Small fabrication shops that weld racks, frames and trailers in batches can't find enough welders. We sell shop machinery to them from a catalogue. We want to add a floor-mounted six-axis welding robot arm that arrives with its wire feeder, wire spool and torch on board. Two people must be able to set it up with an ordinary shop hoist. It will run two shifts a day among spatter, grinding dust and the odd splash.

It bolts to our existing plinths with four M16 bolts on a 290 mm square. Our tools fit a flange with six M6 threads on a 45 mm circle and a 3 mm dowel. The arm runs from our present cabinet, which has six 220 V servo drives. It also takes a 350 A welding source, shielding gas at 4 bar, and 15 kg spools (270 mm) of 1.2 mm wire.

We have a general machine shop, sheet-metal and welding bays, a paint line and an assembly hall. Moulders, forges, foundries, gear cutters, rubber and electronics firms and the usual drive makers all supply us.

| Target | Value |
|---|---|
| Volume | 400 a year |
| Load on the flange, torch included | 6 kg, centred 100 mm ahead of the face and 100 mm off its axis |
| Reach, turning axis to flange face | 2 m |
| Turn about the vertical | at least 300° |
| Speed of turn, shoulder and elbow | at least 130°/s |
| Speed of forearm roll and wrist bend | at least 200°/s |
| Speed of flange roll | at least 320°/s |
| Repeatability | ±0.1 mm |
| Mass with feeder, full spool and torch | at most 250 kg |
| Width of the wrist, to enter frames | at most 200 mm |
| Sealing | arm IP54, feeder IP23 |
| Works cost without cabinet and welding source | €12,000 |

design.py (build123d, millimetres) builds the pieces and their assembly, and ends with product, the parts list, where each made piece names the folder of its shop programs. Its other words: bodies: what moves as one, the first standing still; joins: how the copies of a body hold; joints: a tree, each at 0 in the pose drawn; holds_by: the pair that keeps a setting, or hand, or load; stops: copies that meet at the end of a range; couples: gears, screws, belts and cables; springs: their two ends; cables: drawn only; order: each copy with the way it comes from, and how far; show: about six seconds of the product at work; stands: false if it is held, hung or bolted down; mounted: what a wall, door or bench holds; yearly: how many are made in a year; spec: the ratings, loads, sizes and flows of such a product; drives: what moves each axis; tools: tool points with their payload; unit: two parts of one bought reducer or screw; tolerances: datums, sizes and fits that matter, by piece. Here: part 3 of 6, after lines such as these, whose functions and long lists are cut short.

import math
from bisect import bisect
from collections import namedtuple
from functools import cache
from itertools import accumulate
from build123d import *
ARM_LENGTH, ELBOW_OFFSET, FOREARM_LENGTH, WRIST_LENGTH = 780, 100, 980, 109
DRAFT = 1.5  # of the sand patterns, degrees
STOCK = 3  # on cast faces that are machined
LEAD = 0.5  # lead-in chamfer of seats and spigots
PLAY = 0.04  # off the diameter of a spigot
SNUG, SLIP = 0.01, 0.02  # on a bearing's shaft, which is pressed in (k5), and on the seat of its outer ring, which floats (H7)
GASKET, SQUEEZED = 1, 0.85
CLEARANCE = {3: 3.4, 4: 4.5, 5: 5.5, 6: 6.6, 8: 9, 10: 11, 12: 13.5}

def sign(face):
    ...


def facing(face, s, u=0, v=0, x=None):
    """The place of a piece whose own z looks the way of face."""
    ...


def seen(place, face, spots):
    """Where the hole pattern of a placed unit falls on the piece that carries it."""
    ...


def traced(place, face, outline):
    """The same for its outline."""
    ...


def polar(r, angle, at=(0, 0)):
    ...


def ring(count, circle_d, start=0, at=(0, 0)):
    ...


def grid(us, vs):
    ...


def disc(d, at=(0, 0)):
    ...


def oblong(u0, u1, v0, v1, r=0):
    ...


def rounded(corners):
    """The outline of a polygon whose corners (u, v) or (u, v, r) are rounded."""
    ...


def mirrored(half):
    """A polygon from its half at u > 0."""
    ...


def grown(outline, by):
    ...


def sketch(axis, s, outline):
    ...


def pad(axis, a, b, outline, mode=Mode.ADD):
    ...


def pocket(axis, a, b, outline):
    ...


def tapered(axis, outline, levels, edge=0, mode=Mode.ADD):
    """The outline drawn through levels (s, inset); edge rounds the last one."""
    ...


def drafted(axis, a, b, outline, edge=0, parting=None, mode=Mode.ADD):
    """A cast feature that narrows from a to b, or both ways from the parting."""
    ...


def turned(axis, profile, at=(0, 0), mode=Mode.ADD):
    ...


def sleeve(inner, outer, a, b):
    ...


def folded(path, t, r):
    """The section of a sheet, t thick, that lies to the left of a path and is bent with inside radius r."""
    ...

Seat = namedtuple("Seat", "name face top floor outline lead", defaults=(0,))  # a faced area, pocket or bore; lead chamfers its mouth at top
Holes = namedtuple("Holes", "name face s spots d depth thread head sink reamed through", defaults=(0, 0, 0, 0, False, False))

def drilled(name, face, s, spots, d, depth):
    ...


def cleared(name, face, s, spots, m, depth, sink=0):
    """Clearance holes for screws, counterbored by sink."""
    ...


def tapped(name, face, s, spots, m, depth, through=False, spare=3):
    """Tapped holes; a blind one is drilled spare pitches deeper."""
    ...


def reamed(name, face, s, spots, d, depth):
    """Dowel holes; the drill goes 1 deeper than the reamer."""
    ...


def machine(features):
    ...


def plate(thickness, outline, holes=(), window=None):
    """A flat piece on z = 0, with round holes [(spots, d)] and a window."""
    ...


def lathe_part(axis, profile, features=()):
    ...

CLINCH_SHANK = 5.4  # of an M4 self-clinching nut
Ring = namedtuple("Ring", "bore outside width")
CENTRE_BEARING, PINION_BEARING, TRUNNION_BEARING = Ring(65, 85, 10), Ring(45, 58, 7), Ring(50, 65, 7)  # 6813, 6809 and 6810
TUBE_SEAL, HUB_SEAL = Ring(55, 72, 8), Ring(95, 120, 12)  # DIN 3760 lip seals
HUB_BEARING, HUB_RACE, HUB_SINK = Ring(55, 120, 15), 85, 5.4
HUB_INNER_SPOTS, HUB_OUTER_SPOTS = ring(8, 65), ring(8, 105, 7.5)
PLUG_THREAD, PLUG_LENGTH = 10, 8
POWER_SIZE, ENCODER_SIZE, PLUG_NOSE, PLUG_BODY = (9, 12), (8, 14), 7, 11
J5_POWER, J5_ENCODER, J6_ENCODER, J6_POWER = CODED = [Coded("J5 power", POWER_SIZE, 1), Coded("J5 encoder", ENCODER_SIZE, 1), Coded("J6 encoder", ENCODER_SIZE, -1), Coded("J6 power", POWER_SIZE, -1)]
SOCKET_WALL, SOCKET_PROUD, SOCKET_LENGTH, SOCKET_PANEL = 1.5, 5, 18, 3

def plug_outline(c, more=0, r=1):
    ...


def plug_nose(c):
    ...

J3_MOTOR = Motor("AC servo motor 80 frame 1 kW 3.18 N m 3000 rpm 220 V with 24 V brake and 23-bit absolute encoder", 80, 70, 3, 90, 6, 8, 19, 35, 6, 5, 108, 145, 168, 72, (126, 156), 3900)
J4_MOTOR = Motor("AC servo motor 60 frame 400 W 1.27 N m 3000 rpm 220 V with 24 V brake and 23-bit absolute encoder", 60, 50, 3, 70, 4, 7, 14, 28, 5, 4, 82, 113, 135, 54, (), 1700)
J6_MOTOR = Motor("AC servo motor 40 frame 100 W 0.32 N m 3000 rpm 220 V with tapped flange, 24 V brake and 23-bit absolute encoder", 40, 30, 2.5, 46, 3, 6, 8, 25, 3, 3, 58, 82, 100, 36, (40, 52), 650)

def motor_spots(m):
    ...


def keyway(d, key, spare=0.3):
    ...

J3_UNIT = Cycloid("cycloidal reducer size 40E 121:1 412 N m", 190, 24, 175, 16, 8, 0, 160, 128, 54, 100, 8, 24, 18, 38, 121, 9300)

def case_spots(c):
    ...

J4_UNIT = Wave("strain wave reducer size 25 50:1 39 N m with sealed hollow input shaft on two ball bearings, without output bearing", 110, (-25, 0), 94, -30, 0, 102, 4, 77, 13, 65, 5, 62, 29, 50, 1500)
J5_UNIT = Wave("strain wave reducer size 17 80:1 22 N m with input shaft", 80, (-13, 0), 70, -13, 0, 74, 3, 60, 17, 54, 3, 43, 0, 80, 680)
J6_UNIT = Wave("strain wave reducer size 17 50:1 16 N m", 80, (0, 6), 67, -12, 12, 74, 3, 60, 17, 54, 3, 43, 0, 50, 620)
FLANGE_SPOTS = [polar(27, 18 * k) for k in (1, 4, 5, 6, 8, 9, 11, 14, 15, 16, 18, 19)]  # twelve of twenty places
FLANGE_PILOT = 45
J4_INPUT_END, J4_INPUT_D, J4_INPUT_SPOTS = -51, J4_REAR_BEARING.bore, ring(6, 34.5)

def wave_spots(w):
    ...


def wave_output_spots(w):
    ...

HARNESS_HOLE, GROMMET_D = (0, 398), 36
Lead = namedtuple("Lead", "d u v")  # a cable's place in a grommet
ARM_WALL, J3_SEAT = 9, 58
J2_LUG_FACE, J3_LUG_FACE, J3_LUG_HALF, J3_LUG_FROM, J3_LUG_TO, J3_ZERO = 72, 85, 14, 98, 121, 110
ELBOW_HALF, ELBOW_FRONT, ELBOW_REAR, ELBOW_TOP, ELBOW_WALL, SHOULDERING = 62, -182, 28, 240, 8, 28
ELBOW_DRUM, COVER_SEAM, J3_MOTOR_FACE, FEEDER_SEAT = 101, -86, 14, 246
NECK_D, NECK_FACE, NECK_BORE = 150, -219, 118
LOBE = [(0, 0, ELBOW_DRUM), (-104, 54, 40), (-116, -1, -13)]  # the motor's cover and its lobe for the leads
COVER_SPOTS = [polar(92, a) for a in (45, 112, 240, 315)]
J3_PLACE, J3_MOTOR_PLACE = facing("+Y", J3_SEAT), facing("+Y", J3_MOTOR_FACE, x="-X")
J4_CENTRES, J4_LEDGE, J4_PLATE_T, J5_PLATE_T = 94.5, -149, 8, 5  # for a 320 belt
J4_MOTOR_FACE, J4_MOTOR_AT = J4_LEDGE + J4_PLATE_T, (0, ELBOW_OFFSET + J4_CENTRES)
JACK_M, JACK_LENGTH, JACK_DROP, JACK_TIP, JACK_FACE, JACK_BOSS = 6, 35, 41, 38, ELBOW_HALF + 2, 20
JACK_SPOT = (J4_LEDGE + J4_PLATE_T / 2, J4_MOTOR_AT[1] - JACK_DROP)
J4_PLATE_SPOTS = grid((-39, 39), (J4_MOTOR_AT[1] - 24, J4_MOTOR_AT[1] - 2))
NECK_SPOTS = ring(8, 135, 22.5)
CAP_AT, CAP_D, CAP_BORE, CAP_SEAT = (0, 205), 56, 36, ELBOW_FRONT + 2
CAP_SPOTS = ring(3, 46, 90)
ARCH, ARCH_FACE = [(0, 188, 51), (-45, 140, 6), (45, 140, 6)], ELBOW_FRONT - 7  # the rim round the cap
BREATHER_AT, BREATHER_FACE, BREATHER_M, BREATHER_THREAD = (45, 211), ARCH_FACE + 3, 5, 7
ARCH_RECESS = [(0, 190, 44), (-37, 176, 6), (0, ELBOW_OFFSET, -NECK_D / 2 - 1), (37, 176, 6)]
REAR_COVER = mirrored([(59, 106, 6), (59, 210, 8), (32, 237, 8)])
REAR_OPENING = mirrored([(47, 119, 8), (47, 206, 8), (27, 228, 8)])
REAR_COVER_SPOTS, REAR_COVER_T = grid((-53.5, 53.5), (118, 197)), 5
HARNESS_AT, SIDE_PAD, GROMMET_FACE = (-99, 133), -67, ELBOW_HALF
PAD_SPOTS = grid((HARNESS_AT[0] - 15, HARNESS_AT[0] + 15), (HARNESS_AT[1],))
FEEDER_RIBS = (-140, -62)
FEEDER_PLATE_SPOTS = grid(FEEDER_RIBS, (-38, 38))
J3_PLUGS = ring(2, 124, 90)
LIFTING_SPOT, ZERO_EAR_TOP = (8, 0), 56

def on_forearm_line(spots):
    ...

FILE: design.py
@cache
def elbow_skin():
    slope = ELBOW_HALF * math.tan(math.radians(DRAFT))
    side = [(0, 0, ELBOW_DRUM + 1), (ELBOW_REAR + STOCK + 3 + 6, 108, -6), (ELBOW_REAR + STOCK - 5, ELBOW_TOP - 8, 8), (ELBOW_FRONT + 10, ELBOW_TOP - 12, 12), (ELBOW_FRONT + 18, 42, 20)]
    with BuildPart() as part:
        drafted("Y", -ELBOW_HALF, ELBOW_HALF, side, edge=4, parting=0)
        pad("X", -250, 150, mirrored([(ELBOW_HALF + 10, -150), (ELBOW_HALF + 10, ELBOW_TOP - SHOULDERING - 10 - slope), (ELBOW_HALF - SHOULDERING - 10, ELBOW_TOP + 10 - slope)]), Mode.INTERSECT)
        tapered("Y", LOBE, [(0, -2.5), (COVER_SEAM - STOCK, 0)])
        x, z, r = LOBE[1]  # blend at the lobe's root
        blend = rounded([(x, 4 - ELBOW_HALF), (x + r + 13, 4 - ELBOW_HALF), (x + r + 13, 0.3 - ELBOW_HALF), (x + r + 0.3, -ELBOW_HALF, 10), (x + r - 0.3, -14 - ELBOW_HALF), (x, -14 - ELBOW_HALF)])
        revolve(sketch("Z", z, blend), Axis((x, 0, z), (0, 1, 0)))
        turned("X", [(0, NECK_FACE - STOCK - 3), (NECK_D, NECK_FACE - STOCK), (NECK_D, ELBOW_FRONT - 4), (NECK_D - 8, ELBOW_FRONT + 14), (110, ELBOW_FRONT + 50), (0, ELBOW_FRONT + 50)], (0, ELBOW_OFFSET))
        for x in FEEDER_RIBS:
            drafted("Y", -52, 52, oblong(x - 13, x + 13, 205, FEEDER_SEAT + STOCK + 1, 4), edge=2, parting=0)
        drafted("Y", -ELBOW_HALF + 2, SIDE_PAD, [(*spot, 12) for spot in PAD_SPOTS])
        drafted("Y", 0, ELBOW_HALF + 2, disc(GROMMET_D + 16, HARNESS_AT))
        drafted("Y", ELBOW_HALF - 2, JACK_FACE + 2, disc(JACK_BOSS, JACK_SPOT))
        drafted("Y", -18, 18, oblong(LIFTING_SPOT[0] - 18, LIFTING_SPOT[0] + 18, 225, FEEDER_SEAT + STOCK, 4), edge=2, parting=0)  # lifting pad
        drafted("Y", 0, ZERO_EAR_TOP, [(0, -J3_ZERO, 10), (0, -90, 17)])  # ear for the zero pin
        with BuildPart():
            pad("X", ARCH_FACE, ELBOW_FRONT + 14, ARCH)
            pad("X", ARCH_FACE, ELBOW_FRONT + 14, [(0, BREATHER_AT[1], 14), (*BREATHER_AT, 8)])
            drafted("Y", -60, 60, oblong(ARCH_FACE, ELBOW_FRONT + 30, 120, 260, 4), parting=0, mode=Mode.INTERSECT)
    return part.part


@cache
def elbow_room():
    half, top, front = ELBOW_HALF - ELBOW_WALL, ELBOW_TOP - ELBOW_WALL - 1, ELBOW_FRONT + ELBOW_WALL
    with BuildPart() as part:
        pad("Y", -half, half, [(ELBOW_REAR - 22, 119, 8), (ELBOW_REAR - 22, top - 8, 8), (front + 8, top - 8, 8), (front + 8, 82, 8), (-100, 82, 8), (0, 0, -ELBOW_DRUM - 2)])
        pad("X", -250, 150, mirrored([(half, 0), (half, top - SHOULDERING + 3, 8), (half - SHOULDERING + 3, top, 8)]), Mode.INTERSECT)
        for side in (-1, 1):  # ledges for the J4 motor's plate
            pocket("X", J4_LEDGE - 9, J4_LEDGE - 2, oblong(side * 50 - 20, side * 50 + 20, J4_MOTOR_AT[1] - 33, J4_MOTOR_AT[1] + 7, 5))
            for x in FEEDER_RIBS[1:]:
                pocket("X", x - 12, x + 12, rounded([(side * 33, 240), (side * 33, 226), (side * 60, 199), (side * 60, 240)]))
        for spot in J4_PLATE_SPOTS:
            pocket("X", J4_LEDGE - 2, J4_LEDGE + 2, disc(13, spot))
        pad("X", ELBOW_REAR - 20, ELBOW_REAR + 30, REAR_OPENING)
        turned("X", [(0, NECK_FACE - 30), (NECK_BORE - 2 * STOCK, NECK_FACE - 30), (NECK_BORE - 2 * STOCK, ELBOW_FRONT), (84, front + 24), (0, front + 24)], (0, ELBOW_OFFSET))
        pad("Y", COVER_SEAM - 30, J3_MOTOR_FACE - STOCK, disc(164))
        pad("Y", COVER_SEAM - 30, -8, [(-70, 58, 30), (*LOBE[1][:2], LOBE[1][2] - 10)])
        pad("Y", -half, 32, [(front + 8, 82, 8), (ELBOW_FRONT + 18, 42, 10), (-108, -20, 4), (0, 0, -ELBOW_DRUM - 2), (-100, 82, 8)])
        pad("Y", 0, J3_SEAT, disc(J3_MOTOR.pilot - 2 * STOCK))
        pad("Y", J3_SEAT - 16 + STOCK, ELBOW_HALF + 30, disc(J3_UNIT.pilot - 2 * STOCK))
    return part.part


def elbow_blank():
    return elbow_skin() - elbow_room()


ELBOW_WORK = [
    Seat("reducer face", "+Y", ELBOW_HALF + 1, J3_SEAT, disc(J3_UNIT.d + 4)),
    Seat("reducer seat", "+Y", J3_SEAT, J3_SEAT - 16, disc(J3_UNIT.pilot), LEAD),
    Seat("motor seat", "+Y", J3_SEAT - 16, J3_MOTOR_FACE - STOCK - 1, disc(J3_MOTOR.pilot)),
    Seat("grommet face", "+Y", ELBOW_HALF + 3, GROMMET_FACE, disc(GROMMET_D + 24, HARNESS_AT)),
    Seat("harness hole", "+Y", GROMMET_FACE, ELBOW_HALF - ELBOW_WALL - 1, disc(GROMMET_D, HARNESS_AT), LEAD),
    Seat("jack face", "+Y", JACK_FACE + STOCK, JACK_FACE, disc(JACK_BOSS + 8, JACK_SPOT)),
    tapped("belt jack", "+Y", JACK_FACE, [JACK_SPOT], JACK_M, JACK_FACE - ELBOW_HALF + ELBOW_WALL, True),
    tapped("reducer", "+Y", J3_SEAT, seen(J3_PLACE, "Y", case_spots(J3_UNIT)), J3_UNIT.screw, 18),
    reamed("J3 zero pin", "+Y", ZERO_EAR_TOP, [(0, -J3_ZERO)], 6, ZERO_EAR_TOP + 1),
    Seat("cover face", "-Y", COVER_SEAM - STOCK - 1, COVER_SEAM, grown(LOBE[:2], 12)),
    Seat("motor face", "-Y", J3_MOTOR_FACE - STOCK - 1, J3_MOTOR_FACE, disc(150)),
    tapped("cover", "-Y", COVER_SEAM, COVER_SPOTS, 5, 12),
    tapped("motor", "-Y", J3_MOTOR_FACE, seen(J3_MOTOR_PLACE, "Y", motor_spots(J3_MOTOR)), J3_MOTOR.screw, 14),
    Holes("grease", "-Y", J3_MOTOR_FACE, J3_PLUGS, 8.5, 29, thread=PLUG_THREAD, sink=12, through=True),
    cleared("socket bracket", "-Y", SIDE_PAD, PAD_SPOTS, 4, 14, 5),
    Seat("neck face", "-X", NECK_FACE - STOCK - 4, NECK_FACE, disc(NECK_D + 12, (0, ELBOW_OFFSET))),
    Seat("neck bore", "-X", NECK_FACE, ELBOW_FRONT - 6, disc(NECK_BORE, (0, ELBOW_OFFSET)), LEAD),
    Seat("arch", "-X", ARCH_FACE - 1, CAP_SEAT, ARCH_RECESS),
    Seat("belt window", "-X", CAP_SEAT, ELBOW_FRONT + ELBOW_WALL + 1, disc(CAP_BORE, CAP_AT), LEAD),
    Holes("breather seat", "-X", ARCH_FACE, [BREATHER_AT], 10, BREATHER_FACE - ARCH_FACE, head=10, sink=BREATHER_FACE - ARCH_FACE),
    tapped("breather", "-X", BREATHER_FACE, [BREATHER_AT], BREATHER_M, ELBOW_FRONT + ELBOW_WALL - BREATHER_FACE + 1, True),
    tapped("J4 ring", "-X", NECK_FACE, on_forearm_line(NECK_SPOTS), 6, 15),
    tapped("cap", "-X", CAP_SEAT, [(CAP_AT[0] + u, CAP_AT[1] + v) for u, v in CAP_SPOTS], 3, ELBOW_WALL + 2, True),
    Seat("rear face", "+X", ELBOW_REAR + STOCK + 8, ELBOW_REAR, oblong(-85, 85, 103, 260)),
    Holes("ledge bosses", "+X", J4_LEDGE + 2, J4_PLATE_SPOTS, 15, 2, head=15, sink=2),
    tapped("rear cover", "+X", ELBOW_REAR, REAR_COVER_SPOTS, 4, 9),
    Seat("feeder seat", "+Z", FEEDER_SEAT + STOCK + 2, FEEDER_SEAT, oblong(-180, 60, -75, 75)),
    tapped("feeder", "+Z", FEEDER_SEAT, FEEDER_PLATE_SPOTS, 6, 12, spare=2),
    tapped("lifting eye", "+Z", FEEDER_SEAT, [LIFTING_SPOT], 12, 20, True),
    tapped("motor plate", "+X", J4_LEDGE, J4_PLATE_SPOTS, 4, 9, True),
]


def make_elbow_housing():
    with BuildPart() as part:
        add(elbow_blank())
        machine(ELBOW_WORK)
    return part.part


def make_breather():
    """Its membrane lets the closed elbow breathe as the motors warm it."""
    with BuildPart() as part:
        turned("Z", [(2, -BREATHER_THREAD), (BREATHER_M, -BREATHER_THREAD, LEAD), (BREATHER_M, 0), (6, 0), (6, 13, 1), (0, 13), (0, 11), (2, 11)])
        pad("Z", 0, 6, [(*p, 0) for p in ring(6, 8)])
        pocket("Z", 0, 6, disc(2))
    return part.part


# The J3 motor's cover, with its rim on z = 0
COVER_KNEE, COVER_DEPTH, COVER_FACET, COVER_WALL, COVER_RIM = 84, 118, 30, 5, 10


@cache
def cover_skin():
    with BuildPart() as part:
        tapered("Z", LOBE, [(-2, 0), (COVER_KNEE, 2.5), (COVER_DEPTH, COVER_FACET + 2.5)], edge=3)
        for u, v in COVER_SPOTS:  # flutes for the screws
            tapered("Z", [(u, v, 8), (1.2 * u, 1.2 * v, 15)], [(COVER_RIM + 2, 0), (COVER_DEPTH + 1, -10)], mode=Mode.SUBTRACT)
    return part.part


@cache
def cover_room():
    with BuildPart() as part:
        tapered("Z", grown(LOBE, -COVER_WALL), [(-3, 0), (COVER_KNEE - 2, 2.5), (COVER_DEPTH - COVER_WALL, COVER_FACET)], edge=3)
        for u, v in COVER_SPOTS:
            tapered("Z", [(u, v, 8 + COVER_WALL), (1.2 * u, 1.2 * v, 15 + COVER_WALL)], [(-4, 0), (COVER_RIM, -0.5), (COVER_DEPTH + 1, -10.2)], mode=Mode.SUBTRACT)
    return part.part


def cover_blank():
    return cover_skin() - cover_room()


COVER_WORK = [Seat("rim", "-Z", -3, 0, grown(LOBE[:2], 12)), cleared("screws", "-Z", 0, COVER_SPOTS, 5, COVER_RIM + 2), Holes("screw seats", "+Z", COVER_RIM + 2, COVER_SPOTS, 11, 2, head=11, sink=2)]


def make_j3_cover():
    with BuildPart() as part:
        add(cover_blank())
        machine(COVER_WORK)
    return part.part


COVER_GASKET_WINDOW = [(0, 0, 83), (*COVER_SPOTS[1], -8), *grown(LOBE[1:], -9)]  # it bends in round the screw beside the lobe


def make_cover_gasket():
    return plate(GASKET, LOBE, [(COVER_SPOTS, CLEARANCE[5])], COVER_GASKET_WINDOW)


def make_rear_cover():
    return plate(REAR_COVER_T, REAR_COVER, [(REAR_COVER_SPOTS, CLEARANCE[4])])


def make_rear_gasket():
    return plate(GASKET, REAR_COVER, [(REAR_COVER_SPOTS, CLEARANCE[4])], REAR_OPENING)


CAP_T = 4
PULLEY_CAP = [(0, -3), (CAP_BORE - 0.1, -3, LEAD), (CAP_BORE - 0.1, 0), (CAP_D, 0), (CAP_D, CAP_T, 1), (0, CAP_T)]
CAP_PLACE = facing("-X", CAP_SEAT - SQUEEZED, *CAP_AT, x="-Y")
PULLEY_CAP_WORK = [cleared("screws", "+Z", CAP_T, CAP_SPOTS, 3, CAP_T)]


def make_pulley_cap():
    return lathe_part("Z", PULLEY_CAP, PULLEY_CAP_WORK)


def make_cap_gasket():
    return plate(GASKET, disc(CAP_D), [(CAP_SPOTS, CLEARANCE[3])], disc(CAP_BORE))


# The socket bracket hangs on the left wall, and turns its four sockets to the rear opening, below the J4 motor's way out. The power plugs' latches look outward, the encoder plugs' up.
# The forearm's leads come through its grommet, which takes J4's twist off the plugs, and turn back into them
BRACKET_WALL, BRACKET_FROM, BRACKET_FACE, BRACKET_TO, BRACKET_LEVELS, BRACKET_BEND = ELBOW_WALL - ELBOW_HALF, -124, -7, 39, (115, 152), 3
BRACKET_EYE, BRACKET_BORE, SOCKET_SPREAD, POWER_ROW, ENCODER_ROW = (-2, 134), 22, 29, 126, 143
WRIST_LEADS = [Lead(4, u, v) for u, v in ((-4, -4), (-4, 4), (4, 4), (4, -4))]
ELBOW_SOCKETS = {c: facing("+X", BRACKET_FACE + SOCKET_PROUD, BRACKET_EYE[0] - c.code * SOCKET_SPREAD, row, latch)
                 for c, row, latch in zip(CODED, (POWER_ROW, ENCODER_ROW, ENCODER_ROW, POWER_ROW), ("-Y", "+Z", "+Z", "+Y"))}
BRACKET_WINDOWS = [disc(BRACKET_BORE, BRACKET_EYE), *[traced(place, "+X", plug_outline(c, SOCKET_WALL + 0.1)) for c, place in ELBOW_SOCKETS.items()]]


def make_socket_bracket():
    with BuildPart() as part:
        pad("Z", *BRACKET_LEVELS, folded([(BRACKET_FROM, BRACKET_WALL), (BRACKET_FACE, BRACKET_WALL), (BRACKET_FACE, BRACKET_TO)], SOCKET_PANEL, BRACKET_BEND))
        for window in BRACKET_WINDOWS:
            pocket("X", BRACKET_FACE - SOCKET_PANEL, BRACKET_FACE, window)
        machine([drilled("clinch nuts", "-Y", BRACKET_WALL, PAD_SPOTS, CLINCH_SHANK, SOCKET_PANEL)])
    return part.part


# ==== Belt stages, HTD 5M, 9 wide. Motor plates and pulleys have z = 0 at the motor's flange
BELT_PITCH, BELT_WIDTH, BELT_BACK, PITCH_LINE, TOOTH_D, TOOTH_DEPTH = 5, 9, 1.7, 0.57, 3.2, 2.2
SMALL_TEETH, LARGE_TEETH, J5_CENTRES = 20, 32, 152.5
PULLEY_FROM, TEETH_FROM, PULLEY_TO, WASHER_T = J4_MOTOR.step + 1, 17.5, J4_MOTOR.out + 0.5, 1.5
BELT_FROM = TEETH_FROM + 1
J4_PLATE_TOP, J4_PLATE_FOOT, J4_PLATE_HALF, RAMP_FOOT = -32, 33, 46, 42
RAMP = JACK_DROP + JACK_TIP - 0.38 * JACK_M  # it lies on the chamfer of the jack's tip
J4_PLATE = rounded([(J4_PLATE_TOP, -30, 4), (J4_PLATE_TOP, 30, 4), (-8, 30, 3), (-8, J4_PLATE_HALF, 4), (J4_PLATE_FOOT, J4_PLATE_HALF, 4), (J4_PLATE_FOOT, -18, 3),
                    (RAMP_FOOT, -27, 2), (RAMP_FOOT, RAMP_FOOT - RAMP, 1), (RAMP - J4_PLATE_HALF, -J4_PLATE_HALF, 4), (-8, -J4_PLATE_HALF, 4), (-8, -30, 3)])
J4_PLATE_SLOTS = [(J4_MOTOR_AT[1] - z, y) for y, z in J4_PLATE_SPOTS]
J5_PLATE, J5_PLATE_SLOTS = oblong(-49, 44, -31, 31, 5), grid((-42,), (-10, 10)) + grid((37,), (-12, 12))
M4_WASHER = Ring(4.3, 9, 0.8)  # it bridges the slot under each plate screw's head
J4_PLATE_WORK, J5_PLATE_WORK = ([Seat("pilot", "+Z", t, -1, disc(J4_MOTOR.pilot)), tapped("motor", "+Z", t, motor_spots(J4_MOTOR), J4_MOTOR.screw, t, True)] for t in (J4_PLATE_T, J5_PLATE_T))


def pulley_d(teeth):
    return round(teeth * BELT_PITCH / math.pi - 2 * PITCH_LINE, 2)


def belt_slot(spot):
    return [(spot[0] - 1.5, spot[1], 2.5), (spot[0] + 1.5, spot[1], 2.5)]


def motor_plate(thickness, outline, slots, work):
    with BuildPart() as part:
        pad("Z", 0, thickness, outline)
        for spot in slots:
            pocket("Z", 0, thickness, belt_slot(spot))
        machine(work)
    return part.part


def make_j4_motor_plate():
    return motor_plate(J4_PLATE_T, J4_PLATE, J4_PLATE_SLOTS, J4_PLATE_WORK)


def make_j5_motor_plate():
    return motor_plate(J5_PLATE_T, J5_PLATE, J5_PLATE_SLOTS, J5_PLATE_WORK)


def tooth_gaps(teeth):
    """The middle of each gap's round root, and its angle."""
    return [(pulley_d(teeth) / 2 - TOOTH_DEPTH + TOOTH_D / 2, (k + 0.5) * 360 / teeth) for k in range(teeth)]


def pulley_teeth(teeth, a, b):
    add([pad("Z", a, b, [(*polar(r, angle), TOOTH_D / 2), (*polar(r + 3, angle), TOOTH_D / 2)], Mode.PRIVATE) for r, angle in tooth_gaps(teeth)], mode=Mode.SUBTRACT)


SMALL_PULLEY = [(J4_MOTOR.shaft, PULLEY_FROM, LEAD), (24, PULLEY_FROM, LEAD), (24, TEETH_FROM - 1.5), (36, TEETH_FROM - 1.5), (36, TEETH_FROM), (pulley_d(SMALL_TEETH), TEETH_FROM), (pulley_d(SMALL_TEETH), PULLEY_TO), (J4_MOTOR.shaft, PULLEY_TO)]
J4_SEAT = -225
J4_PLACE = facing("-X", J4_SEAT)  # in the forearm's frame
LARGE_PULLEY_FLOOR = J4_MOTOR_FACE - J4_SEAT + J4_INPUT_END

LARGE_PULLEY = [(J4_UNIT.hollow - 1, TEETH_FROM), (pulley_d(LARGE_TEETH), TEETH_FROM), (pulley_d(LARGE_TEETH), PULLEY_TO), (56, PULLEY_TO), (56, PULLEY_TO + 1.5), (47, PULLEY_TO + 1.5), (47, LARGE_PULLEY_FLOOR + 4, LEAD),
                (J4_INPUT_D + SLIP, LARGE_PULLEY_FLOOR + 4, LEAD), (J4_INPUT_D + SLIP, LARGE_PULLEY_FLOOR), (J4_UNIT.hollow - 1, LARGE_PULLEY_FLOOR)]
LARGE_PULLEY_WORK = [cleared("input shaft", "-Z", TEETH_FROM, J4_INPUT_SPOTS, 3, LARGE_PULLEY_FLOOR - TEETH_FROM)]


def make_small_pulley():
    with BuildPart() as part:
        turned("Z", SMALL_PULLEY)
        pulley_teeth(SMALL_TEETH, TEETH_FROM, PULLEY_TO)
        pocket("Z", PULLEY_FROM, PULLEY_TO, keyway(J4_MOTOR.shaft, J4_MOTOR.key))
    return part.part


def make_large_pulley():
    with BuildPart() as part:
        turned("Z", LARGE_PULLEY)
        pulley_teeth(LARGE_TEETH, TEETH_FROM, PULLEY_TO)
        machine(LARGE_PULLEY_WORK)
    return part.part


WASHER, SHAFT_WASHER = disc(36), disc(20)  # the large one is its pulley's outer flange; the J5 motor takes the small one, to clear the cast cover's slope


def make_pulley_washer():
    return plate(WASHER_T, WASHER, [([(0, 0)], CLEARANCE[4])])


def make_shaft_washer():
    return plate(WASHER_T, SHAFT_WASHER, [([(0, 0)], CLEARANCE[4])])


def make_belt(centres, teeth):
    """From the motor's pulley at the origin to the other at x = centres; its teeth are left off"""
    loop = [(0, 0, pulley_d(SMALL_TEETH) / 2), (centres, 0, pulley_d(teeth) / 2)]
    with BuildPart() as part:
        pad("Z", BELT_FROM, BELT_FROM + BELT_WIDTH, grown(loop, BELT_BACK))
        pocket("Z", BELT_FROM, BELT_FROM + BELT_WIDTH, loop)
    return part.part


# ==== Forearm, along x from the J3 axis
RING_FRONT, HUB_BACK, HUB_FRONT, TUBE_FLANGE_FRONT = -265, -268, -283, -298
# The forearm stands on the crossed roller bearing alone: its outer ring is screwed to the J4 ring, and its inner ring between the reducer's output and the hub
HUB_BEARING_AT, HUB_BORE, HUB_PILOT, J4_ZERO = J4_SEAT - J4_UNIT.out, 27, 92, [(0, -68)]
HUB_SEAL_AT = HUB_BEARING_AT - HUB_BEARING.width
HUB_BEARING_PLACE = facing("-X", HUB_BEARING_AT)
J4_RING = [(J4_UNIT.d, NECK_FACE + 6, LEAD), (NECK_BORE - 4 * PLAY, NECK_FACE + 6, LEAD), (NECK_BORE - 4 * PLAY, NECK_FACE), (NECK_D - 5, NECK_FACE), (NECK_D - 5, NECK_FACE - 3), (NECK_D, NECK_FACE - 3, LEAD), (NECK_D, RING_FRONT, 1),
           (HUB_BEARING.outside, RING_FRONT, 1), (HUB_BEARING.outside, HUB_BEARING_AT), (93, HUB_BEARING_AT), (93, J4_SEAT), (J4_UNIT.d, J4_SEAT)]
J4_RING_WORK = [cleared("neck", "-X", RING_FRONT, NECK_SPOTS, 6, NECK_FACE - RING_FRONT, 8), reamed("J4 zero pin", "-X", RING_FRONT, J4_ZERO, 4, 8),
                tapped("bearing", "-X", HUB_BEARING_AT, seen(HUB_BEARING_PLACE, "X", HUB_OUTER_SPOTS), 5, J4_UNIT.out, True), tapped("reducer", "+X", J4_SEAT, seen(J4_PLACE, "X", wave_spots(J4_UNIT)), J4_UNIT.screw, J4_UNIT.out, True)]
TUBE_ROOT_SPOTS, TUBE_ROOT_DOWEL = ring(16, 120, 11.25), [(0, -52.5)]
GUIDE_SPOTS, GUIDE_SEAT, GUIDE_END = ring(3, 38, 90), HUB_FRONT + 5, -150
J4_HUB = [(HUB_BORE, HUB_SEAL_AT + 6), (HUB_BEARING.bore - SLIP, HUB_SEAL_AT + 6, LEAD), (HUB_BEARING.bore - SLIP, HUB_SEAL_AT), (J4_UNIT.out_d, HUB_SEAL_AT), (J4_UNIT.out_d, HUB_SEAL_AT - 1), (HUB_SEAL.bore, HUB_SEAL_AT - 1, 1), (HUB_SEAL.bore, HUB_BACK),
          (NECK_D, HUB_BACK, 1), (NECK_D, HUB_FRONT, 1), (HUB_PILOT, HUB_FRONT, LEAD), (HUB_PILOT, GUIDE_SEAT), (HUB_BORE, GUIDE_SEAT)]
J4_HUB_WORK = [cleared("reducer", "-X", GUIDE_SEAT, seen(J4_PLACE, "X", HUB_INNER_SPOTS), J4_UNIT.out_screw, HUB_SEAL_AT - GUIDE_SEAT), tapped("tube", "-X", HUB_FRONT, TUBE_ROOT_SPOTS, 6, HUB_BACK - HUB_FRONT, True),
               reamed("dowel", "-X", HUB_FRONT, TUBE_ROOT_DOWEL, 6, 8), reamed("J4 zero pin", "-X", HUB_FRONT, J4_ZERO, 4, HUB_BACK - HUB_FRONT + 1), tapped("cable guide", "-X", GUIDE_SEAT, GUIDE_SPOTS, 3, 8)]
J4_GUIDE = [(21, GUIDE_END, 1), (HUB_BORE - 0.1, GUIDE_END, LEAD), (HUB_BORE - 0.1, GUIDE_SEAT), (46, GUIDE_SEAT), (46, GUIDE_SEAT - 4, LEAD), (21, GUIDE_SEAT - 4, 1)]
J4_GUIDE_WORK = [cleared("flange", "-X", GUIDE_SEAT - 4, GUIDE_SPOTS, 3, 4)]


def make_j4_ring():
    return lathe_part("X", J4_RING, J4_RING_WORK)


def make_j4_hub():
    return lathe_part("X", J4_HUB, J4_HUB_WORK)


def make_j4_cable_guide():
    return lathe_part("X", J4_GUIDE, J4_GUIDE_WORK)


FORK_ROOT, FORK_PILOT, FORK_SPOTS, FORK_DOWEL = 204, 72, ring(8, 102, 22.5), [(0, -44)]
FOREARM_D, FOREARM_BORE, TUBE_END, TUBE_END_FLANGE = 90, 76, FORK_ROOT - FOREARM_LENGTH, 12
FOREARM_TUBE = [(FOREARM_BORE, HUB_FRONT + 4), (HUB_PILOT - PLAY, HUB_FRONT + 4, LEAD), (HUB_PILOT - PLAY, HUB_FRONT), (146, HUB_FRONT, 1), (146, TUBE_FLANGE_FRONT, 1), (FOREARM_D, TUBE_FLANGE_FRONT, 2),
                (FOREARM_D, TUBE_END + TUBE_END_FLANGE, 1), (114, TUBE_END + TUBE_END_FLANGE, 1), (114, TUBE_END, LEAD), (FORK_PILOT - PLAY, TUBE_END), (FORK_PILOT - PLAY, TUBE_END - 4, LEAD), (60, TUBE_END - 4), (60, TUBE_END + 8), (FOREARM_BORE, TUBE_END + 24)]
FOREARM_TUBE_WORK = [cleared("hub", "+X", HUB_FRONT, TUBE_ROOT_SPOTS, 6, HUB_FRONT - TUBE_FLANGE_FRONT), reamed("hub dowel", "+X", HUB_FRONT, TUBE_ROOT_DOWEL, 6, 9), drilled("J4 zero pin", "+X", HUB_FRONT, J4_ZERO, 4.5, HUB_FRONT - TUBE_FLANGE_FRONT),
                     cleared("fork", "-X", TUBE_END, FORK_SPOTS, 5, TUBE_END_FLANGE), reamed("fork dowel", "-X", TUBE_END, FORK_DOWEL, 4, 7)]


def make_forearm_tube():
    return lathe_part("X", FOREARM_TUBE, FOREARM_TUBE_WORK)


# ==== Wrist fork: the origin is the wrist centre. The J5 belt runs under the +y cover, the wrist's leads under the other
FORK_HALF, FORK_NOSE, SLOT_HALF, CHEEK_FLOOR, BODY_HALF = 58, 54, 42.5, 51, 41
CHEEK = [(0, 0, FORK_NOSE), (58, -87, -40), (FORK_ROOT - 3, -52, 3), (FORK_ROOT - 3, 52, 3), (58, 87, -40)]
CHEEK_ROOM = [(0, 0, 38), (186, -22, 12), (186, 22, 12)]
WRIST_COVER_SPOTS = [(-47.5, 0), *grid((94,), (-42, 42)), *grid((190,), (-44, 44))]
J5_PLACE, J5_MOTOR_PLACE = facing("-Y", CHEEK_FLOOR), facing("+Y", CHEEK_FLOOR, J5_CENTRES, 0)
TRUNNION_PILOT, TRUNNION_SPOTS = 66, ring(8, 74, 22.5)
CHEEK_ROOM_FLOOR, WRIST_BLOCK, WRIST_BLOCK_T = CHEEK_FLOOR + 2, (76, 104), 14
WRIST_BLOCK_SPOTS, J5_ZERO, J6_ZERO = grid((sum(WRIST_BLOCK) / 2,), (-20, 20)), [(0, -47)], [(34, -34)]


@cache
def fork_skin():
    root = [*CHEEK[:2], (FORK_ROOT + STOCK, -55.3, 0), (FORK_ROOT + STOCK, 55.3, 0), CHEEK[-1]]
    lean = 60 * math.tan(math.radians(DRAFT))
    with BuildPart() as part:
        pad("Y", -FORK_HALF - STOCK, FORK_HALF + STOCK, root)
        with BuildPart(mode=Mode.SUBTRACT):  # the slot, cut back on top so that the flange can tip 150 degrees
            pad("Y", -50, 50, rounded([(-70, -60), (96, -60), (88, 0), (112.5, 22, 6), (115, 60), (-70, 60)]))
            pad("X", -70, 120, mirrored([(SLOT_HALF + lean, -60), (SLOT_HALF, 0), (SLOT_HALF + lean, 60)]), Mode.INTERSECT)
    return part.part


@cache
def fork_room():
    with BuildPart() as part:
        for side in (-1, 1):
            pad("Y", side * CHEEK_ROOM_FLOOR, side * (FORK_HALF + 20), CHEEK_ROOM)
        pad("Y", -CHEEK_FLOOR - 3, CHEEK_FLOOR + 3, oblong(J5_CENTRES - 32.5, J5_CENTRES + 33, -33, 33, 7))
        pad("X", J5_CENTRES, FORK_ROOT + 20, disc(FORK_PILOT - 8))
        pad("Z", -13, 13, rounded([(170, -20), (197, -20), (197, -62, 6), (170, -62)]))  # way for the leads
    return part.part


def fork_blank():
    return fork_skin() - fork_room()


def cheek_work(face):
    way = sign(face)
    return [Seat("cheek", face, way * (FORK_HALF + STOCK + 1), way * FORK_HALF, oblong(-70, FORK_ROOT + 20, -70, 70)),
            Seat("unit seat", face, way * FORK_HALF, way * CHEEK_FLOOR, disc(J5_UNIT.d), LEAD),
            Seat("bore", face, way * CHEEK_FLOOR, way * (SLOT_HALF - 1), disc(TRUNNION_PILOT), LEAD),
            tapped("cover", face, way * FORK_HALF, WRIST_COVER_SPOTS, 4, 10)]


FORK_WORK = [*cheek_work("+Y"), *cheek_work("-Y"),
             Seat("motor plate seat", "+Y", FORK_HALF, CHEEK_FLOOR, oblong(J5_CENTRES - 53, J5_CENTRES + 46.5, -32.5, 32.5, 6.5)),
             Seat("way for the motor's leads", "+Y", CHEEK_FLOOR, 26, oblong(J5_CENTRES + 26, J5_CENTRES + 44.5, -6, 6, 5.5)),
             tapped("reducer", "+Y", CHEEK_FLOOR, seen(J5_PLACE, "Y", wave_spots(J5_UNIT)), 3, CHEEK_FLOOR - SLOT_HALF, True),
             tapped("motor plate", "+Y", CHEEK_FLOOR, seen(J5_MOTOR_PLACE, "Y", J5_PLATE_SLOTS), 4, 9),
             tapped("trunnion", "-Y", -CHEEK_FLOOR, TRUNNION_SPOTS, 3, CHEEK_FLOOR - SLOT_HALF, True),
             tapped("socket block", "-Y", -CHEEK_ROOM_FLOOR, WRIST_BLOCK_SPOTS, 3, 7, spare=2), reamed("J5 zero pin", "-Y", -FORK_HALF, J5_ZERO, 4, 16),
             Seat("root face", "+X", FORK_ROOT + STOCK + 1, FORK_ROOT, oblong(-90, 90, -70, 70)),
             Seat("root seat", "+X", FORK_ROOT, FORK_ROOT - 5, disc(FORK_PILOT), LEAD),
             tapped("tube", "+X", FORK_ROOT, FORK_SPOTS, 5, 10, spare=2), reamed("dowel", "+X", FORK_ROOT, FORK_DOWEL, 4, 6)]


def make_fork():
    with BuildPart() as part:
        add(fork_blank())
        machine(FORK_WORK)
    return part.part


# The two wrist covers are one piece, with its rim on z = 0. They slope in to the tube's flange
WRIST_COVER_T, BLISTER_TOP, BLISTER_WALL, WRIST_COVER_SEAT = 19, 31, 3.5, 7.5
SLOPE_FROM, SLOPE_END = 168, 5
BLISTER = [(0, 0, 41), (49, -50, -20), (182, -18, 12), (182, 18, 12), (49, 50, -20)]
WRIST_COVER_ROOM = [(0, 0, 42), (52, -56, -22), (186, -22, 12), (186, 22, 12), (52, 56, -22)]


def root_slope(under=0):
    fall = (BLISTER_TOP - SLOPE_END) / (FORK_ROOT - SLOPE_FROM)
    pocket("Y", -70, 70, rounded([(SLOPE_FROM - 9, BLISTER_TOP + 9 * fall - under), (FORK_ROOT + 3, SLOPE_END - 3 * fall - under), (FORK_ROOT + 3, 2 * BLISTER_TOP)]))


@cache
def wrist_cover_skin():
    with BuildPart() as part:
        drafted("Z", -2, WRIST_COVER_T, CHEEK, edge=1.5)
        tapered("Z", BLISTER, [(WRIST_COVER_T - 1, 0), (BLISTER_TOP, 5)], edge=4)
        root_slope()
    return part.part


@cache
def wrist_cover_room():
    with BuildPart() as part:
        drafted("Z", -3, WRIST_COVER_T - 4.5, WRIST_COVER_ROOM, edge=2)
        tapered("Z", grown(BLISTER, -BLISTER_WALL), [(WRIST_COVER_T - 5, 0), (BLISTER_TOP - BLISTER_WALL, 5)], edge=2)
        root_slope(BLISTER_WALL + 1)
    return part.part


def wrist_cover_blank():
    return wrist_cover_skin() - wrist_cover_room()


WRIST_COVER_WORK = [Seat("rim", "-Z", -3, 0, oblong(-70, FORK_ROOT + 20, -70, 70)), cleared("screws", "+Z", WRIST_COVER_T, WRIST_COVER_SPOTS, 4, WRIST_COVER_T, WRIST_COVER_T - WRIST_COVER_SEAT)]


def make_wrist_cover():
    with BuildPart() as part:
        add(wrist_cover_blank())
        machine(WRIST_COVER_WORK)
    return part.part


WRIST_GASKET_WINDOW = [(0, 0, 41), (186, -22, 12), (186, 22, 12)]


def make_wrist_gasket():
    return plate(GASKET, CHEEK, [(WRIST_COVER_SPOTS, CLEARANCE[4])], WRIST_GASKET_WINDOW)


# The forearm's four leads end in a socket block under the cover, so that each wrist motor comes out with its own short leads
WRIST_BLOCK_Y = -CHEEK_ROOM_FLOOR - WRIST_BLOCK_T / 2
WRIST_SOCKETS = {c: facing(face, x, WRIST_BLOCK_Y, z if c.size is ENCODER_SIZE else -z, "-Y")
                 for pair, face, x, z in ((CODED[:2], "+X", WRIST_BLOCK[1], 18), (CODED[2:], "-X", WRIST_BLOCK[0], 14)) for c in pair}


def make_wrist_block():
    with BuildPart() as part:
        pad("Y", -CHEEK_ROOM_FLOOR - WRIST_BLOCK_T, -CHEEK_ROOM_FLOOR, oblong(*WRIST_BLOCK, -26, 26, 1))
        add([place * plug_nose(c) for c, place in WRIST_SOCKETS.items()], mode=Mode.SUBTRACT)
        machine([cleared("screws", "-Y", -CHEEK_ROOM_FLOOR - WRIST_BLOCK_T, WRIST_BLOCK_SPOTS, 3, WRIST_BLOCK_T)])
    return part.part


# The hollow trunnion carries the wrist body's bearing, whose outer ring floats, and holds the coil of the J6 leads
TRUNNION_T, TRUNNION_END = 5, BODY_HALF - TRUNNION_BEARING.width
TRUNNION = [(36, TRUNNION_END, 1), (TRUNNION_BEARING.bore + SNUG, TRUNNION_END, LEAD), (TRUNNION_BEARING.bore + SNUG, BODY_HALF), (53.5, BODY_HALF), (53.5, BODY_HALF + 2.5), (TRUNNION_PILOT - PLAY, BODY_HALF + 2.5, LEAD), (TRUNNION_PILOT - PLAY, CHEEK_FLOOR),
            (J5_UNIT.d - 0.5, CHEEK_FLOOR), (J5_UNIT.d - 0.5, CHEEK_FLOOR + TRUNNION_T, 0.3), (36, CHEEK_FLOOR + TRUNNION_T, 3)]
TRUNNION_WORK = [cleared("flange", "+Z", CHEEK_FLOOR + TRUNNION_T, TRUNNION_SPOTS, 3, TRUNNION_T)]


def make_trunnion():
    return lathe_part("Z", TRUNNION, TRUNNION_WORK)


# ==== Wrist body: it holds the J6 motor on the flange's axis
J6_SEAT, J6_MOTOR_FACE, BODY_REAR, BODY_INSIDE = 70, 46, 46, 26  # distances from the wrist centre
J5_OUTPUT = CHEEK_FLOOR - J5_UNIT.out
BODY_BORE, BEARING_FLOOR, WRIST_GROMMET_T = 61, TRUNNION_END - 1, 6
J6_LEAD_X = [lead - J6_MOTOR_FACE for lead in J6_MOTOR.leads]
J6_PLACE, J6_MOTOR_PLACE = facing("-X", -J6_SEAT), facing("-X", -J6_MOTOR_FACE, x="-Y")
WRIST_BODY = [(-J6_SEAT + 3, -42, 3), (-34.5, -55, -10), (0, 0, 52), (BODY_REAR - 3, -29, 3), (BODY_REAR - 3, 29, 3), (0, 0, 52), (-34.5, 55, -10), (-J6_SEAT + 3, 42, 3)]
MOTOR_POCKET, MOTOR_CAP_SPOTS = oblong(-25.5, 25.5, -23, 23, 10.5), grid((-29, 29), (-22, 22))
WRIST_BODY_WORK = [
    Seat("J5 output seat", "+Y", BODY_HALF, J5_OUTPUT, disc(J5_UNIT.out_d), LEAD),
    cleared("J5 output", "+Y", J5_OUTPUT, seen(J5_PLACE, "Y", wave_output_spots(J5_UNIT)), 3, J5_OUTPUT - BODY_INSIDE),
    Seat("bearing seat", "-Y", -BODY_HALF, -BEARING_FLOOR, disc(TRUNNION_BEARING.outside + SLIP), LEAD),
    Seat("inside", "-Y", -BEARING_FLOOR, BODY_INSIDE, disc(BODY_BORE)),
    reamed("J5 zero pin", "-Y", -BODY_HALF, J5_ZERO, 4, 8),
    Seat("motor pocket", "+X", BODY_REAR, -J6_MOTOR_FACE, MOTOR_POCKET),
    Seat("way for the motor's leads", "+X", BODY_REAR, 28, oblong(-31, -20, -5, 5, 4.5)),
    tapped("motor cap", "+X", BODY_REAR, MOTOR_CAP_SPOTS, 3, 8),
    Seat("J6 reducer seat", "-X", -J6_SEAT, -J6_SEAT + 14, disc(J6_UNIT.barrel), LEAD),
    Seat("motor seat", "-X", -J6_SEAT + 14, -J6_MOTOR_FACE + 1, disc(J6_MOTOR.pilot)),
    tapped("J6 reducer", "-X", -J6_SEAT, seen(J6_PLACE, "X", wave_spots(J6_UNIT)), 3, 8),
    reamed("J6 gauge", "-X", -J6_SEAT, J6_ZERO, 3, 6),
    cleared("motor", "-X", -J6_SEAT + 14, seen(J6_MOTOR_PLACE, "X", motor_spots(J6_MOTOR)), 3, J6_SEAT - 14 - J6_MOTOR_FACE, 3),
]


def make_wrist_body():
    with BuildPart() as part:
        pad("Y", -BODY_HALF, BODY_HALF, WRIST_BODY)
        machine(WRIST_BODY_WORK)
    return part.part


def make_wrist_grommet():
    """It is 1 larger than the body's bore, and grips the J6 leads at the motor"""
    return plate(WRIST_GROMMET_T, disc(BODY_BORE + 1), [(grid(J6_LEAD_X, (0,)), 4)])


MOTOR_CAP_T, MOTOR_CAP = 20, oblong(-35, 35, -29, 29, 6)
MOTOR_CAP_WORK = [Seat("pocket", "-Z", 0, MOTOR_CAP_T - 4, oblong(-22, 22, -22, 22, 8)), cleared("screws", "+Z", MOTOR_CAP_T, MOTOR_CAP_SPOTS, 3, MOTOR_CAP_T, 6)]


def make_j6_motor_cap():
    with BuildPart() as part:
        pad("Z", 0, MOTOR_CAP_T, MOTOR_CAP)
        machine(MOTOR_CAP_WORK)
    return part.part


def make_motor_cap_gasket():
    return plate(GASKET, MOTOR_CAP, [(MOTOR_CAP_SPOTS, CLEARANCE[3])], MOTOR_POCKET)


# ==== Tool flange and torch: z = 0 is the tool face, z looks away from the wrist, and -y of the piece is up
FLANGE_D, FLANGE_T, TOOL_RECESS, TOOL_SPOTS, TOOL_DOWEL = 64, 22, 15, ring(6, 45), [polar(22.5, 30)]
TOOL = facing("-X", -WRIST_LENGTH)
TOOL_FLANGE = [(0, -8), (35, -8), (35, -13), (FLANGE_PILOT, -13), (FLANGE_PILOT, -FLANGE_T, LEAD), (FLANGE_D, -FLANGE_T, LEAD), (FLANGE_D, 0, LEAD), (TOOL_RECESS, 0, LEAD), (TOOL_RECESS, -3), (0, -3)]
TOOL_FLANGE_WORK = [cleared("reducer", "+Z", 0, FLANGE_SPOTS, 3, FLANGE_T, 12), tapped("tool", "+Z", 0, TOOL_SPOTS, 6, 10, spare=1.6), reamed("dowel", "+Z", 0, TOOL_DOWEL, 3, 3)]


def make_tool_flange():
    return lathe_part("Z", TOOL_FLANGE, TOOL_FLANGE_WORK)


# The adapter insulates the torch from the robot: the flange's screws and the sensor's stay 3 apart from the other side's metal
ADAPTER_T, SENSOR_SPOTS, SENSOR_FLANGE, SENSOR_END, STEM_D, STEM_END = 15, ring(3, 58, 90), 8, 72, 14, 128
ADAPTER = [(0, -2.5), (TOOL_RECESS - PLAY, -2.5, LEAD), (TOOL_RECESS - PLAY, 0), (FLANGE_D, 0), (FLANGE_D, 4), (78, 4, LEAD), (78, ADAPTER_T, 1), (26 - PLAY, ADAPTER_T), (26 - PLAY, ADAPTER_T + 2.5, LEAD), (0, ADAPTER_T + 2.5)]
ADAPTER_SINK, M6_WASHER = 8.5, Ring(6.4, 12, 1.6)
ADAPTER_WORK = [cleared("flange", "+Z", ADAPTER_T, TOOL_SPOTS, 6, ADAPTER_T, ADAPTER_SINK)._replace(head=13), tapped("sensor", "+Z", ADAPTER_T, SENSOR_SPOTS, 4, 10), reamed("dowel", "-Z", 0, TOOL_DOWEL, 3, 6)]
STEM_HOLES = [tapped("arm", "+Z", STEM_END, [(0, 0)], 6, 13)]


def make_torch_adapter():
    return lathe_part("Z", ADAPTER, ADAPTER_WORK)


def make_washer(w):
    return lathe_part("Z", sleeve(w.bore, w.outside, 0, w.width))


def make_shock_sensor():
    with BuildPart() as part:
        turned("Z", [(0, ADAPTER_T + 3), (26, ADAPTER_T + 3), (26, ADAPTER_T), (67, ADAPTER_T), (67, ADAPTER_T + SENSOR_FLANGE), (64, ADAPTER_T + SENSOR_FLANGE), (64, SENSOR_END, 2), (0, SENSOR_END)])
        for u, v in SENSOR_SPOTS:
            pocket("Z", ADAPTER_T + SENSOR_FLANGE, SENSOR_END, [(u, v, 4.5), (1.3 * u, 1.3 * v, 6)])
        machine([cleared("flange", "+Z", ADAPTER_T + SENSOR_FLANGE, SENSOR_SPOTS, 4, SENSOR_FLANGE)])
    return part.part


def make_sensor_stem():
    with BuildPart() as part:
        turned("Z", [(0, SENSOR_END), (44, SENSOR_END), (44, 86, 1.5), (STEM_D, 86), (STEM_D, 91), (22, 91, 2.5), (22, 106, 2.5), (STEM_D, 106), (STEM_D, STEM_END, LEAD), (0, STEM_END)])
        pocket("Z", TORCH_ARM_FROM + 2, STEM_END, oblong(-8, -6, -8, 8))  # flat for the side screw
        machine(STEM_HOLES)
    return part.part


TORCH_ARM_FROM, TORCH_ARM_TO, TORCH_OFFSET, CLAMP_SEAT, TORCH_D = 110, 134, 101, 82, 22
TORCH_AT = (0, -TORCH_OFFSET)
TORCH_ARM = mirrored([(12, 22, 2), (12, -CLAMP_SEAT + 18, 5.5), (20, -CLAMP_SEAT + 13, 1), (20, -CLAMP_SEAT)])
CLAMP_SPOTS, CLAMP_FROM, CLAMP_TO, CLAMP_TOP, CLAMP_SET = [(-15.5, 116), (15.5, 127)], 111, 139, 120, 127
# The tool point comes back after a change: a dowel and a diamond pin place the clamp, a key clocks the torch in it, and a flat clocks the neck
CLAMP_DOWELS, TORCH_KEY, TORCH_KEY_REACH, TORCH_FLAT = [(-x, z) for x, z in CLAMP_SPOTS], 5, 13, 10
TORCH_ARM_WORK = [Seat("stem", "-Z", TORCH_ARM_FROM, STEM_END, disc(STEM_D), LEAD), cleared("stem screw", "+Z", TORCH_ARM_TO, [(0, 0)], 6, TORCH_ARM_TO - STEM_END),
                  tapped("side screw", "-X", -12, [(0, 120)], 5, 6, True), tapped("clamp", "-Y", -CLAMP_SEAT, CLAMP_SPOTS, 4, 9, spare=1.6), reamed("dowels", "-Y", -CLAMP_SEAT, CLAMP_DOWELS, 4, 6)]
TORCH_CLAMP = oblong(-20, 20, -CLAMP_TOP, -CLAMP_SEAT, 2)
TORCH_CLAMP_WORK = [Seat("torch", "-Z", CLAMP_FROM, CLAMP_TO + 1, disc(TORCH_D, TORCH_AT), LEAD), Seat("keyway", "-Z", CLAMP_FROM, CLAMP_FROM + TORCH_KEY + 1, [(0, -TORCH_OFFSET - reach, TORCH_KEY / 2) for reach in (8, TORCH_KEY_REACH)]),
                    cleared("screws", "+Y", -CLAMP_SEAT, CLAMP_SPOTS, 4, CLAMP_TOP - CLAMP_SEAT), reamed("dowels", "+Y", -CLAMP_SEAT, CLAMP_DOWELS, 4, 7), tapped("set screw", "-X", -20, [(-TORCH_OFFSET, CLAMP_SET)], 6, 10, True)]


def make_torch_arm():
    with BuildPart() as part:
        pad("Z", TORCH_ARM_FROM, TORCH_ARM_TO, TORCH_ARM)
        machine(TORCH_ARM_WORK)
    return part.part


def make_torch_clamp():
    with BuildPart() as part:
        pad("Z", CLAMP_FROM, CLAMP_TO, TORCH_CLAMP)
        machine(TORCH_CLAMP_WORK)
    return part.part


TORCH_REAR, NECK_KNEE, NECK_ANGLE, NECK_RADIUS, NOZZLE_FROM, NOZZLE_TO = 82, 246, 33, 50, 62, 134
NECK_SPIGOT, NECK_FLAT, NECK_END, NECK_SET = 14, 6, 96, 103
NECK_SCREW = [tapped("neck", "+X", 14, [(0, NECK_SET)], 5, 14 - NECK_FLAT, True)]
NOZZLE = Pos(*TORCH_AT, NECK_KNEE) * Rot(-NECK_ANGLE, 0, 0)  # z runs from the neck's knee to the arc


def make_torch_body():
    with BuildPart() as part:
        turned("Z", [(6, TORCH_REAR), (28, TORCH_REAR, 1), (28, CLAMP_FROM), (TORCH_D - PLAY, CLAMP_FROM), (TORCH_D - PLAY, CLAMP_TO + 3, LEAD), (NECK_SPIGOT, CLAMP_TO + 3, LEAD), (NECK_SPIGOT, NECK_END), (6, NECK_END)])
        pad("Z", NECK_END, CLAMP_FROM - 1, oblong(NECK_FLAT + PLAY / 2, 9, -5, 5))
        pad("Z", CLAMP_FROM, CLAMP_FROM + TORCH_KEY, oblong(-(TORCH_KEY - PLAY) / 2, (TORCH_KEY - PLAY) / 2, -TORCH_KEY_REACH, -9))
        pocket("Z", CLAMP_SET - 5, CLAMP_SET + 5, oblong(-TORCH_D, -TORCH_FLAT, -8, 8))  # flat for the set screw
        machine(NECK_SCREW)
    return part.part


def make_torch_neck():
    end = (NOZZLE * Pos(0, 0, NOZZLE_FROM + 30)).position - Vector(*TORCH_AT)
    with BuildPart() as part:
        with BuildLine() as line:
            FilletPolyline((0, 0, CLAMP_TO + 3), (0, 0, NECK_KNEE), end, radius=NECK_RADIUS)
        with BuildSketch(Plane.XY.offset(CLAMP_TO + 3)):
            Circle(9)
            Circle(3, mode=Mode.SUBTRACT)
        sweep(path=line.line)
        turned("Z", sleeve(6, NECK_SPIGOT - PLAY, NECK_END, CLAMP_TO + 3))
        pocket("Z", NECK_END, CLAMP_FROM, oblong(NECK_FLAT, 9, -5, 5))
    return part.part


def make_nozzle():
    return lathe_part("Z", [(18, NOZZLE_FROM), (21, NOZZLE_FROM, 1), (21, NOZZLE_FROM + 14), (20, NOZZLE_FROM + 15), (20, NOZZLE_FROM + 32), (21, NOZZLE_FROM + 33), (21, NOZZLE_TO - 14), (18, NOZZLE_TO), (15, NOZZLE_TO), (18, NOZZLE_TO - 14)])


def make_contact_tip():
    """With its holder, whose cross holes let the gas out into the nozzle."""
    return lathe_part("Z", [(6, NOZZLE_FROM + 30), (12, NOZZLE_FROM + 30), (12, NOZZLE_FROM + 44), (8, NOZZLE_FROM + 46), (8, NOZZLE_TO + 4, 2), (1.4, NOZZLE_TO + 4), (1.4, NOZZLE_FROM + 42), (6, NOZZLE_FROM + 42)],
                      [drilled("gas", face, 7, [(0, NOZZLE_FROM + 38)], 2.5, 14) for face in ("+X", "+Y")])


# ==== Wire feeder, in the elbow's frame. Its case is drip-proof (IP23), as a wire feeder's is; IP54 is the arm's
FEEDER_FRONT, FEEDER_REAR, FEEDER_HALF, FEEDER_FLOOR, FEEDER_TOP, FEEDER_BEVEL, SHEET, SHEET_BEND = -290, -30, 88, 260, 458, 22, 2, 2
FEEDER_PLATE_T, FEEDER_PLATE, INSULATOR = 6, oblong(-240, -40, -60, 60, 6), oblong(-232, -46, -57, 57, 6)
FEEDER_SPOTS = grid((-210, -100), (-48, 6))
INSULATOR_T = FEEDER_FLOOR - FEEDER_SEAT - FEEDER_PLATE_T
FEEDER_PLATE_WORK = [tapped("feeder", "+Z", FEEDER_PLATE_T, FEEDER_SPOTS, 6, FEEDER_PLATE_T, True)]
INSULATOR_HOLES = [(FEEDER_SPOTS, CLEARANCE[6]), (FEEDER_PLATE_SPOTS, 13)]
BUSH_D, BUSH_FLANGE = 9, 5  # bushes keep the screws off the case, which is so cut off from the robot
WIRE_LINE, CONTROL_SOCKET, TORCH_SOCKET_D = (-36, 360), (-54, 284), 44
SUPPLY_SOCKET, GAS_INLET, CURRENT_GLAND = (45, 297), (45, 392), (45, 424)
TORCH_SOCKET_SPOTS = ring(2, 53, 90, WIRE_LINE)
HINGE_LINE, HINGES, LEAF, PIN_HEIGHT, LID_GAP = 15, (-235, -88), 3.5, 6, 0.5
LATCH_AT, LATCH_WINDOW, LATCH_TRAVEL, KEEPER_HALF, KEEPER_TOP = (-160, 296), (12, 18), 8, 20, 276
INNER_HALF = FEEDER_HALF - SHEET
WALL_KNEE = FEEDER_FLOOR + SHEET + SHEET_BEND
SHELL_PATH = [(FEEDER_HALF, FEEDER_FLOOR), (FEEDER_HALF, FEEDER_TOP - FEEDER_BEVEL), (FEEDER_HALF - FEEDER_BEVEL, FEEDER_TOP)]
WALL_BEVEL = SHEET * math.tan(math.radians(22.5))
WALL_SIDE = [(INNER_HALF, FEEDER_TOP - FEEDER_BEVEL - WALL_BEVEL), (FEEDER_HALF - FEEDER_BEVEL - WALL_BEVEL, FEEDER_TOP - SHEET)]
LID_PLAY = 0.3  # the frame stands back under the lid, as room for the paint
LID_EDGE, WALL_TOP = LID_PLAY - INNER_HALF, FEEDER_TOP - SHEET
END_WALL = rounded([(INNER_HALF, WALL_KNEE), *[(y, z, SHEET_BEND) for y, z in WALL_SIDE], (HINGE_LINE + 3, WALL_TOP), (HINGE_LINE, WALL_TOP - LID_PLAY),
                    *[(LID_PLAY - y, z - LID_PLAY, SHEET_BEND) for y, z in WALL_SIDE[::-1]], (LID_EDGE, WALL_KNEE)])
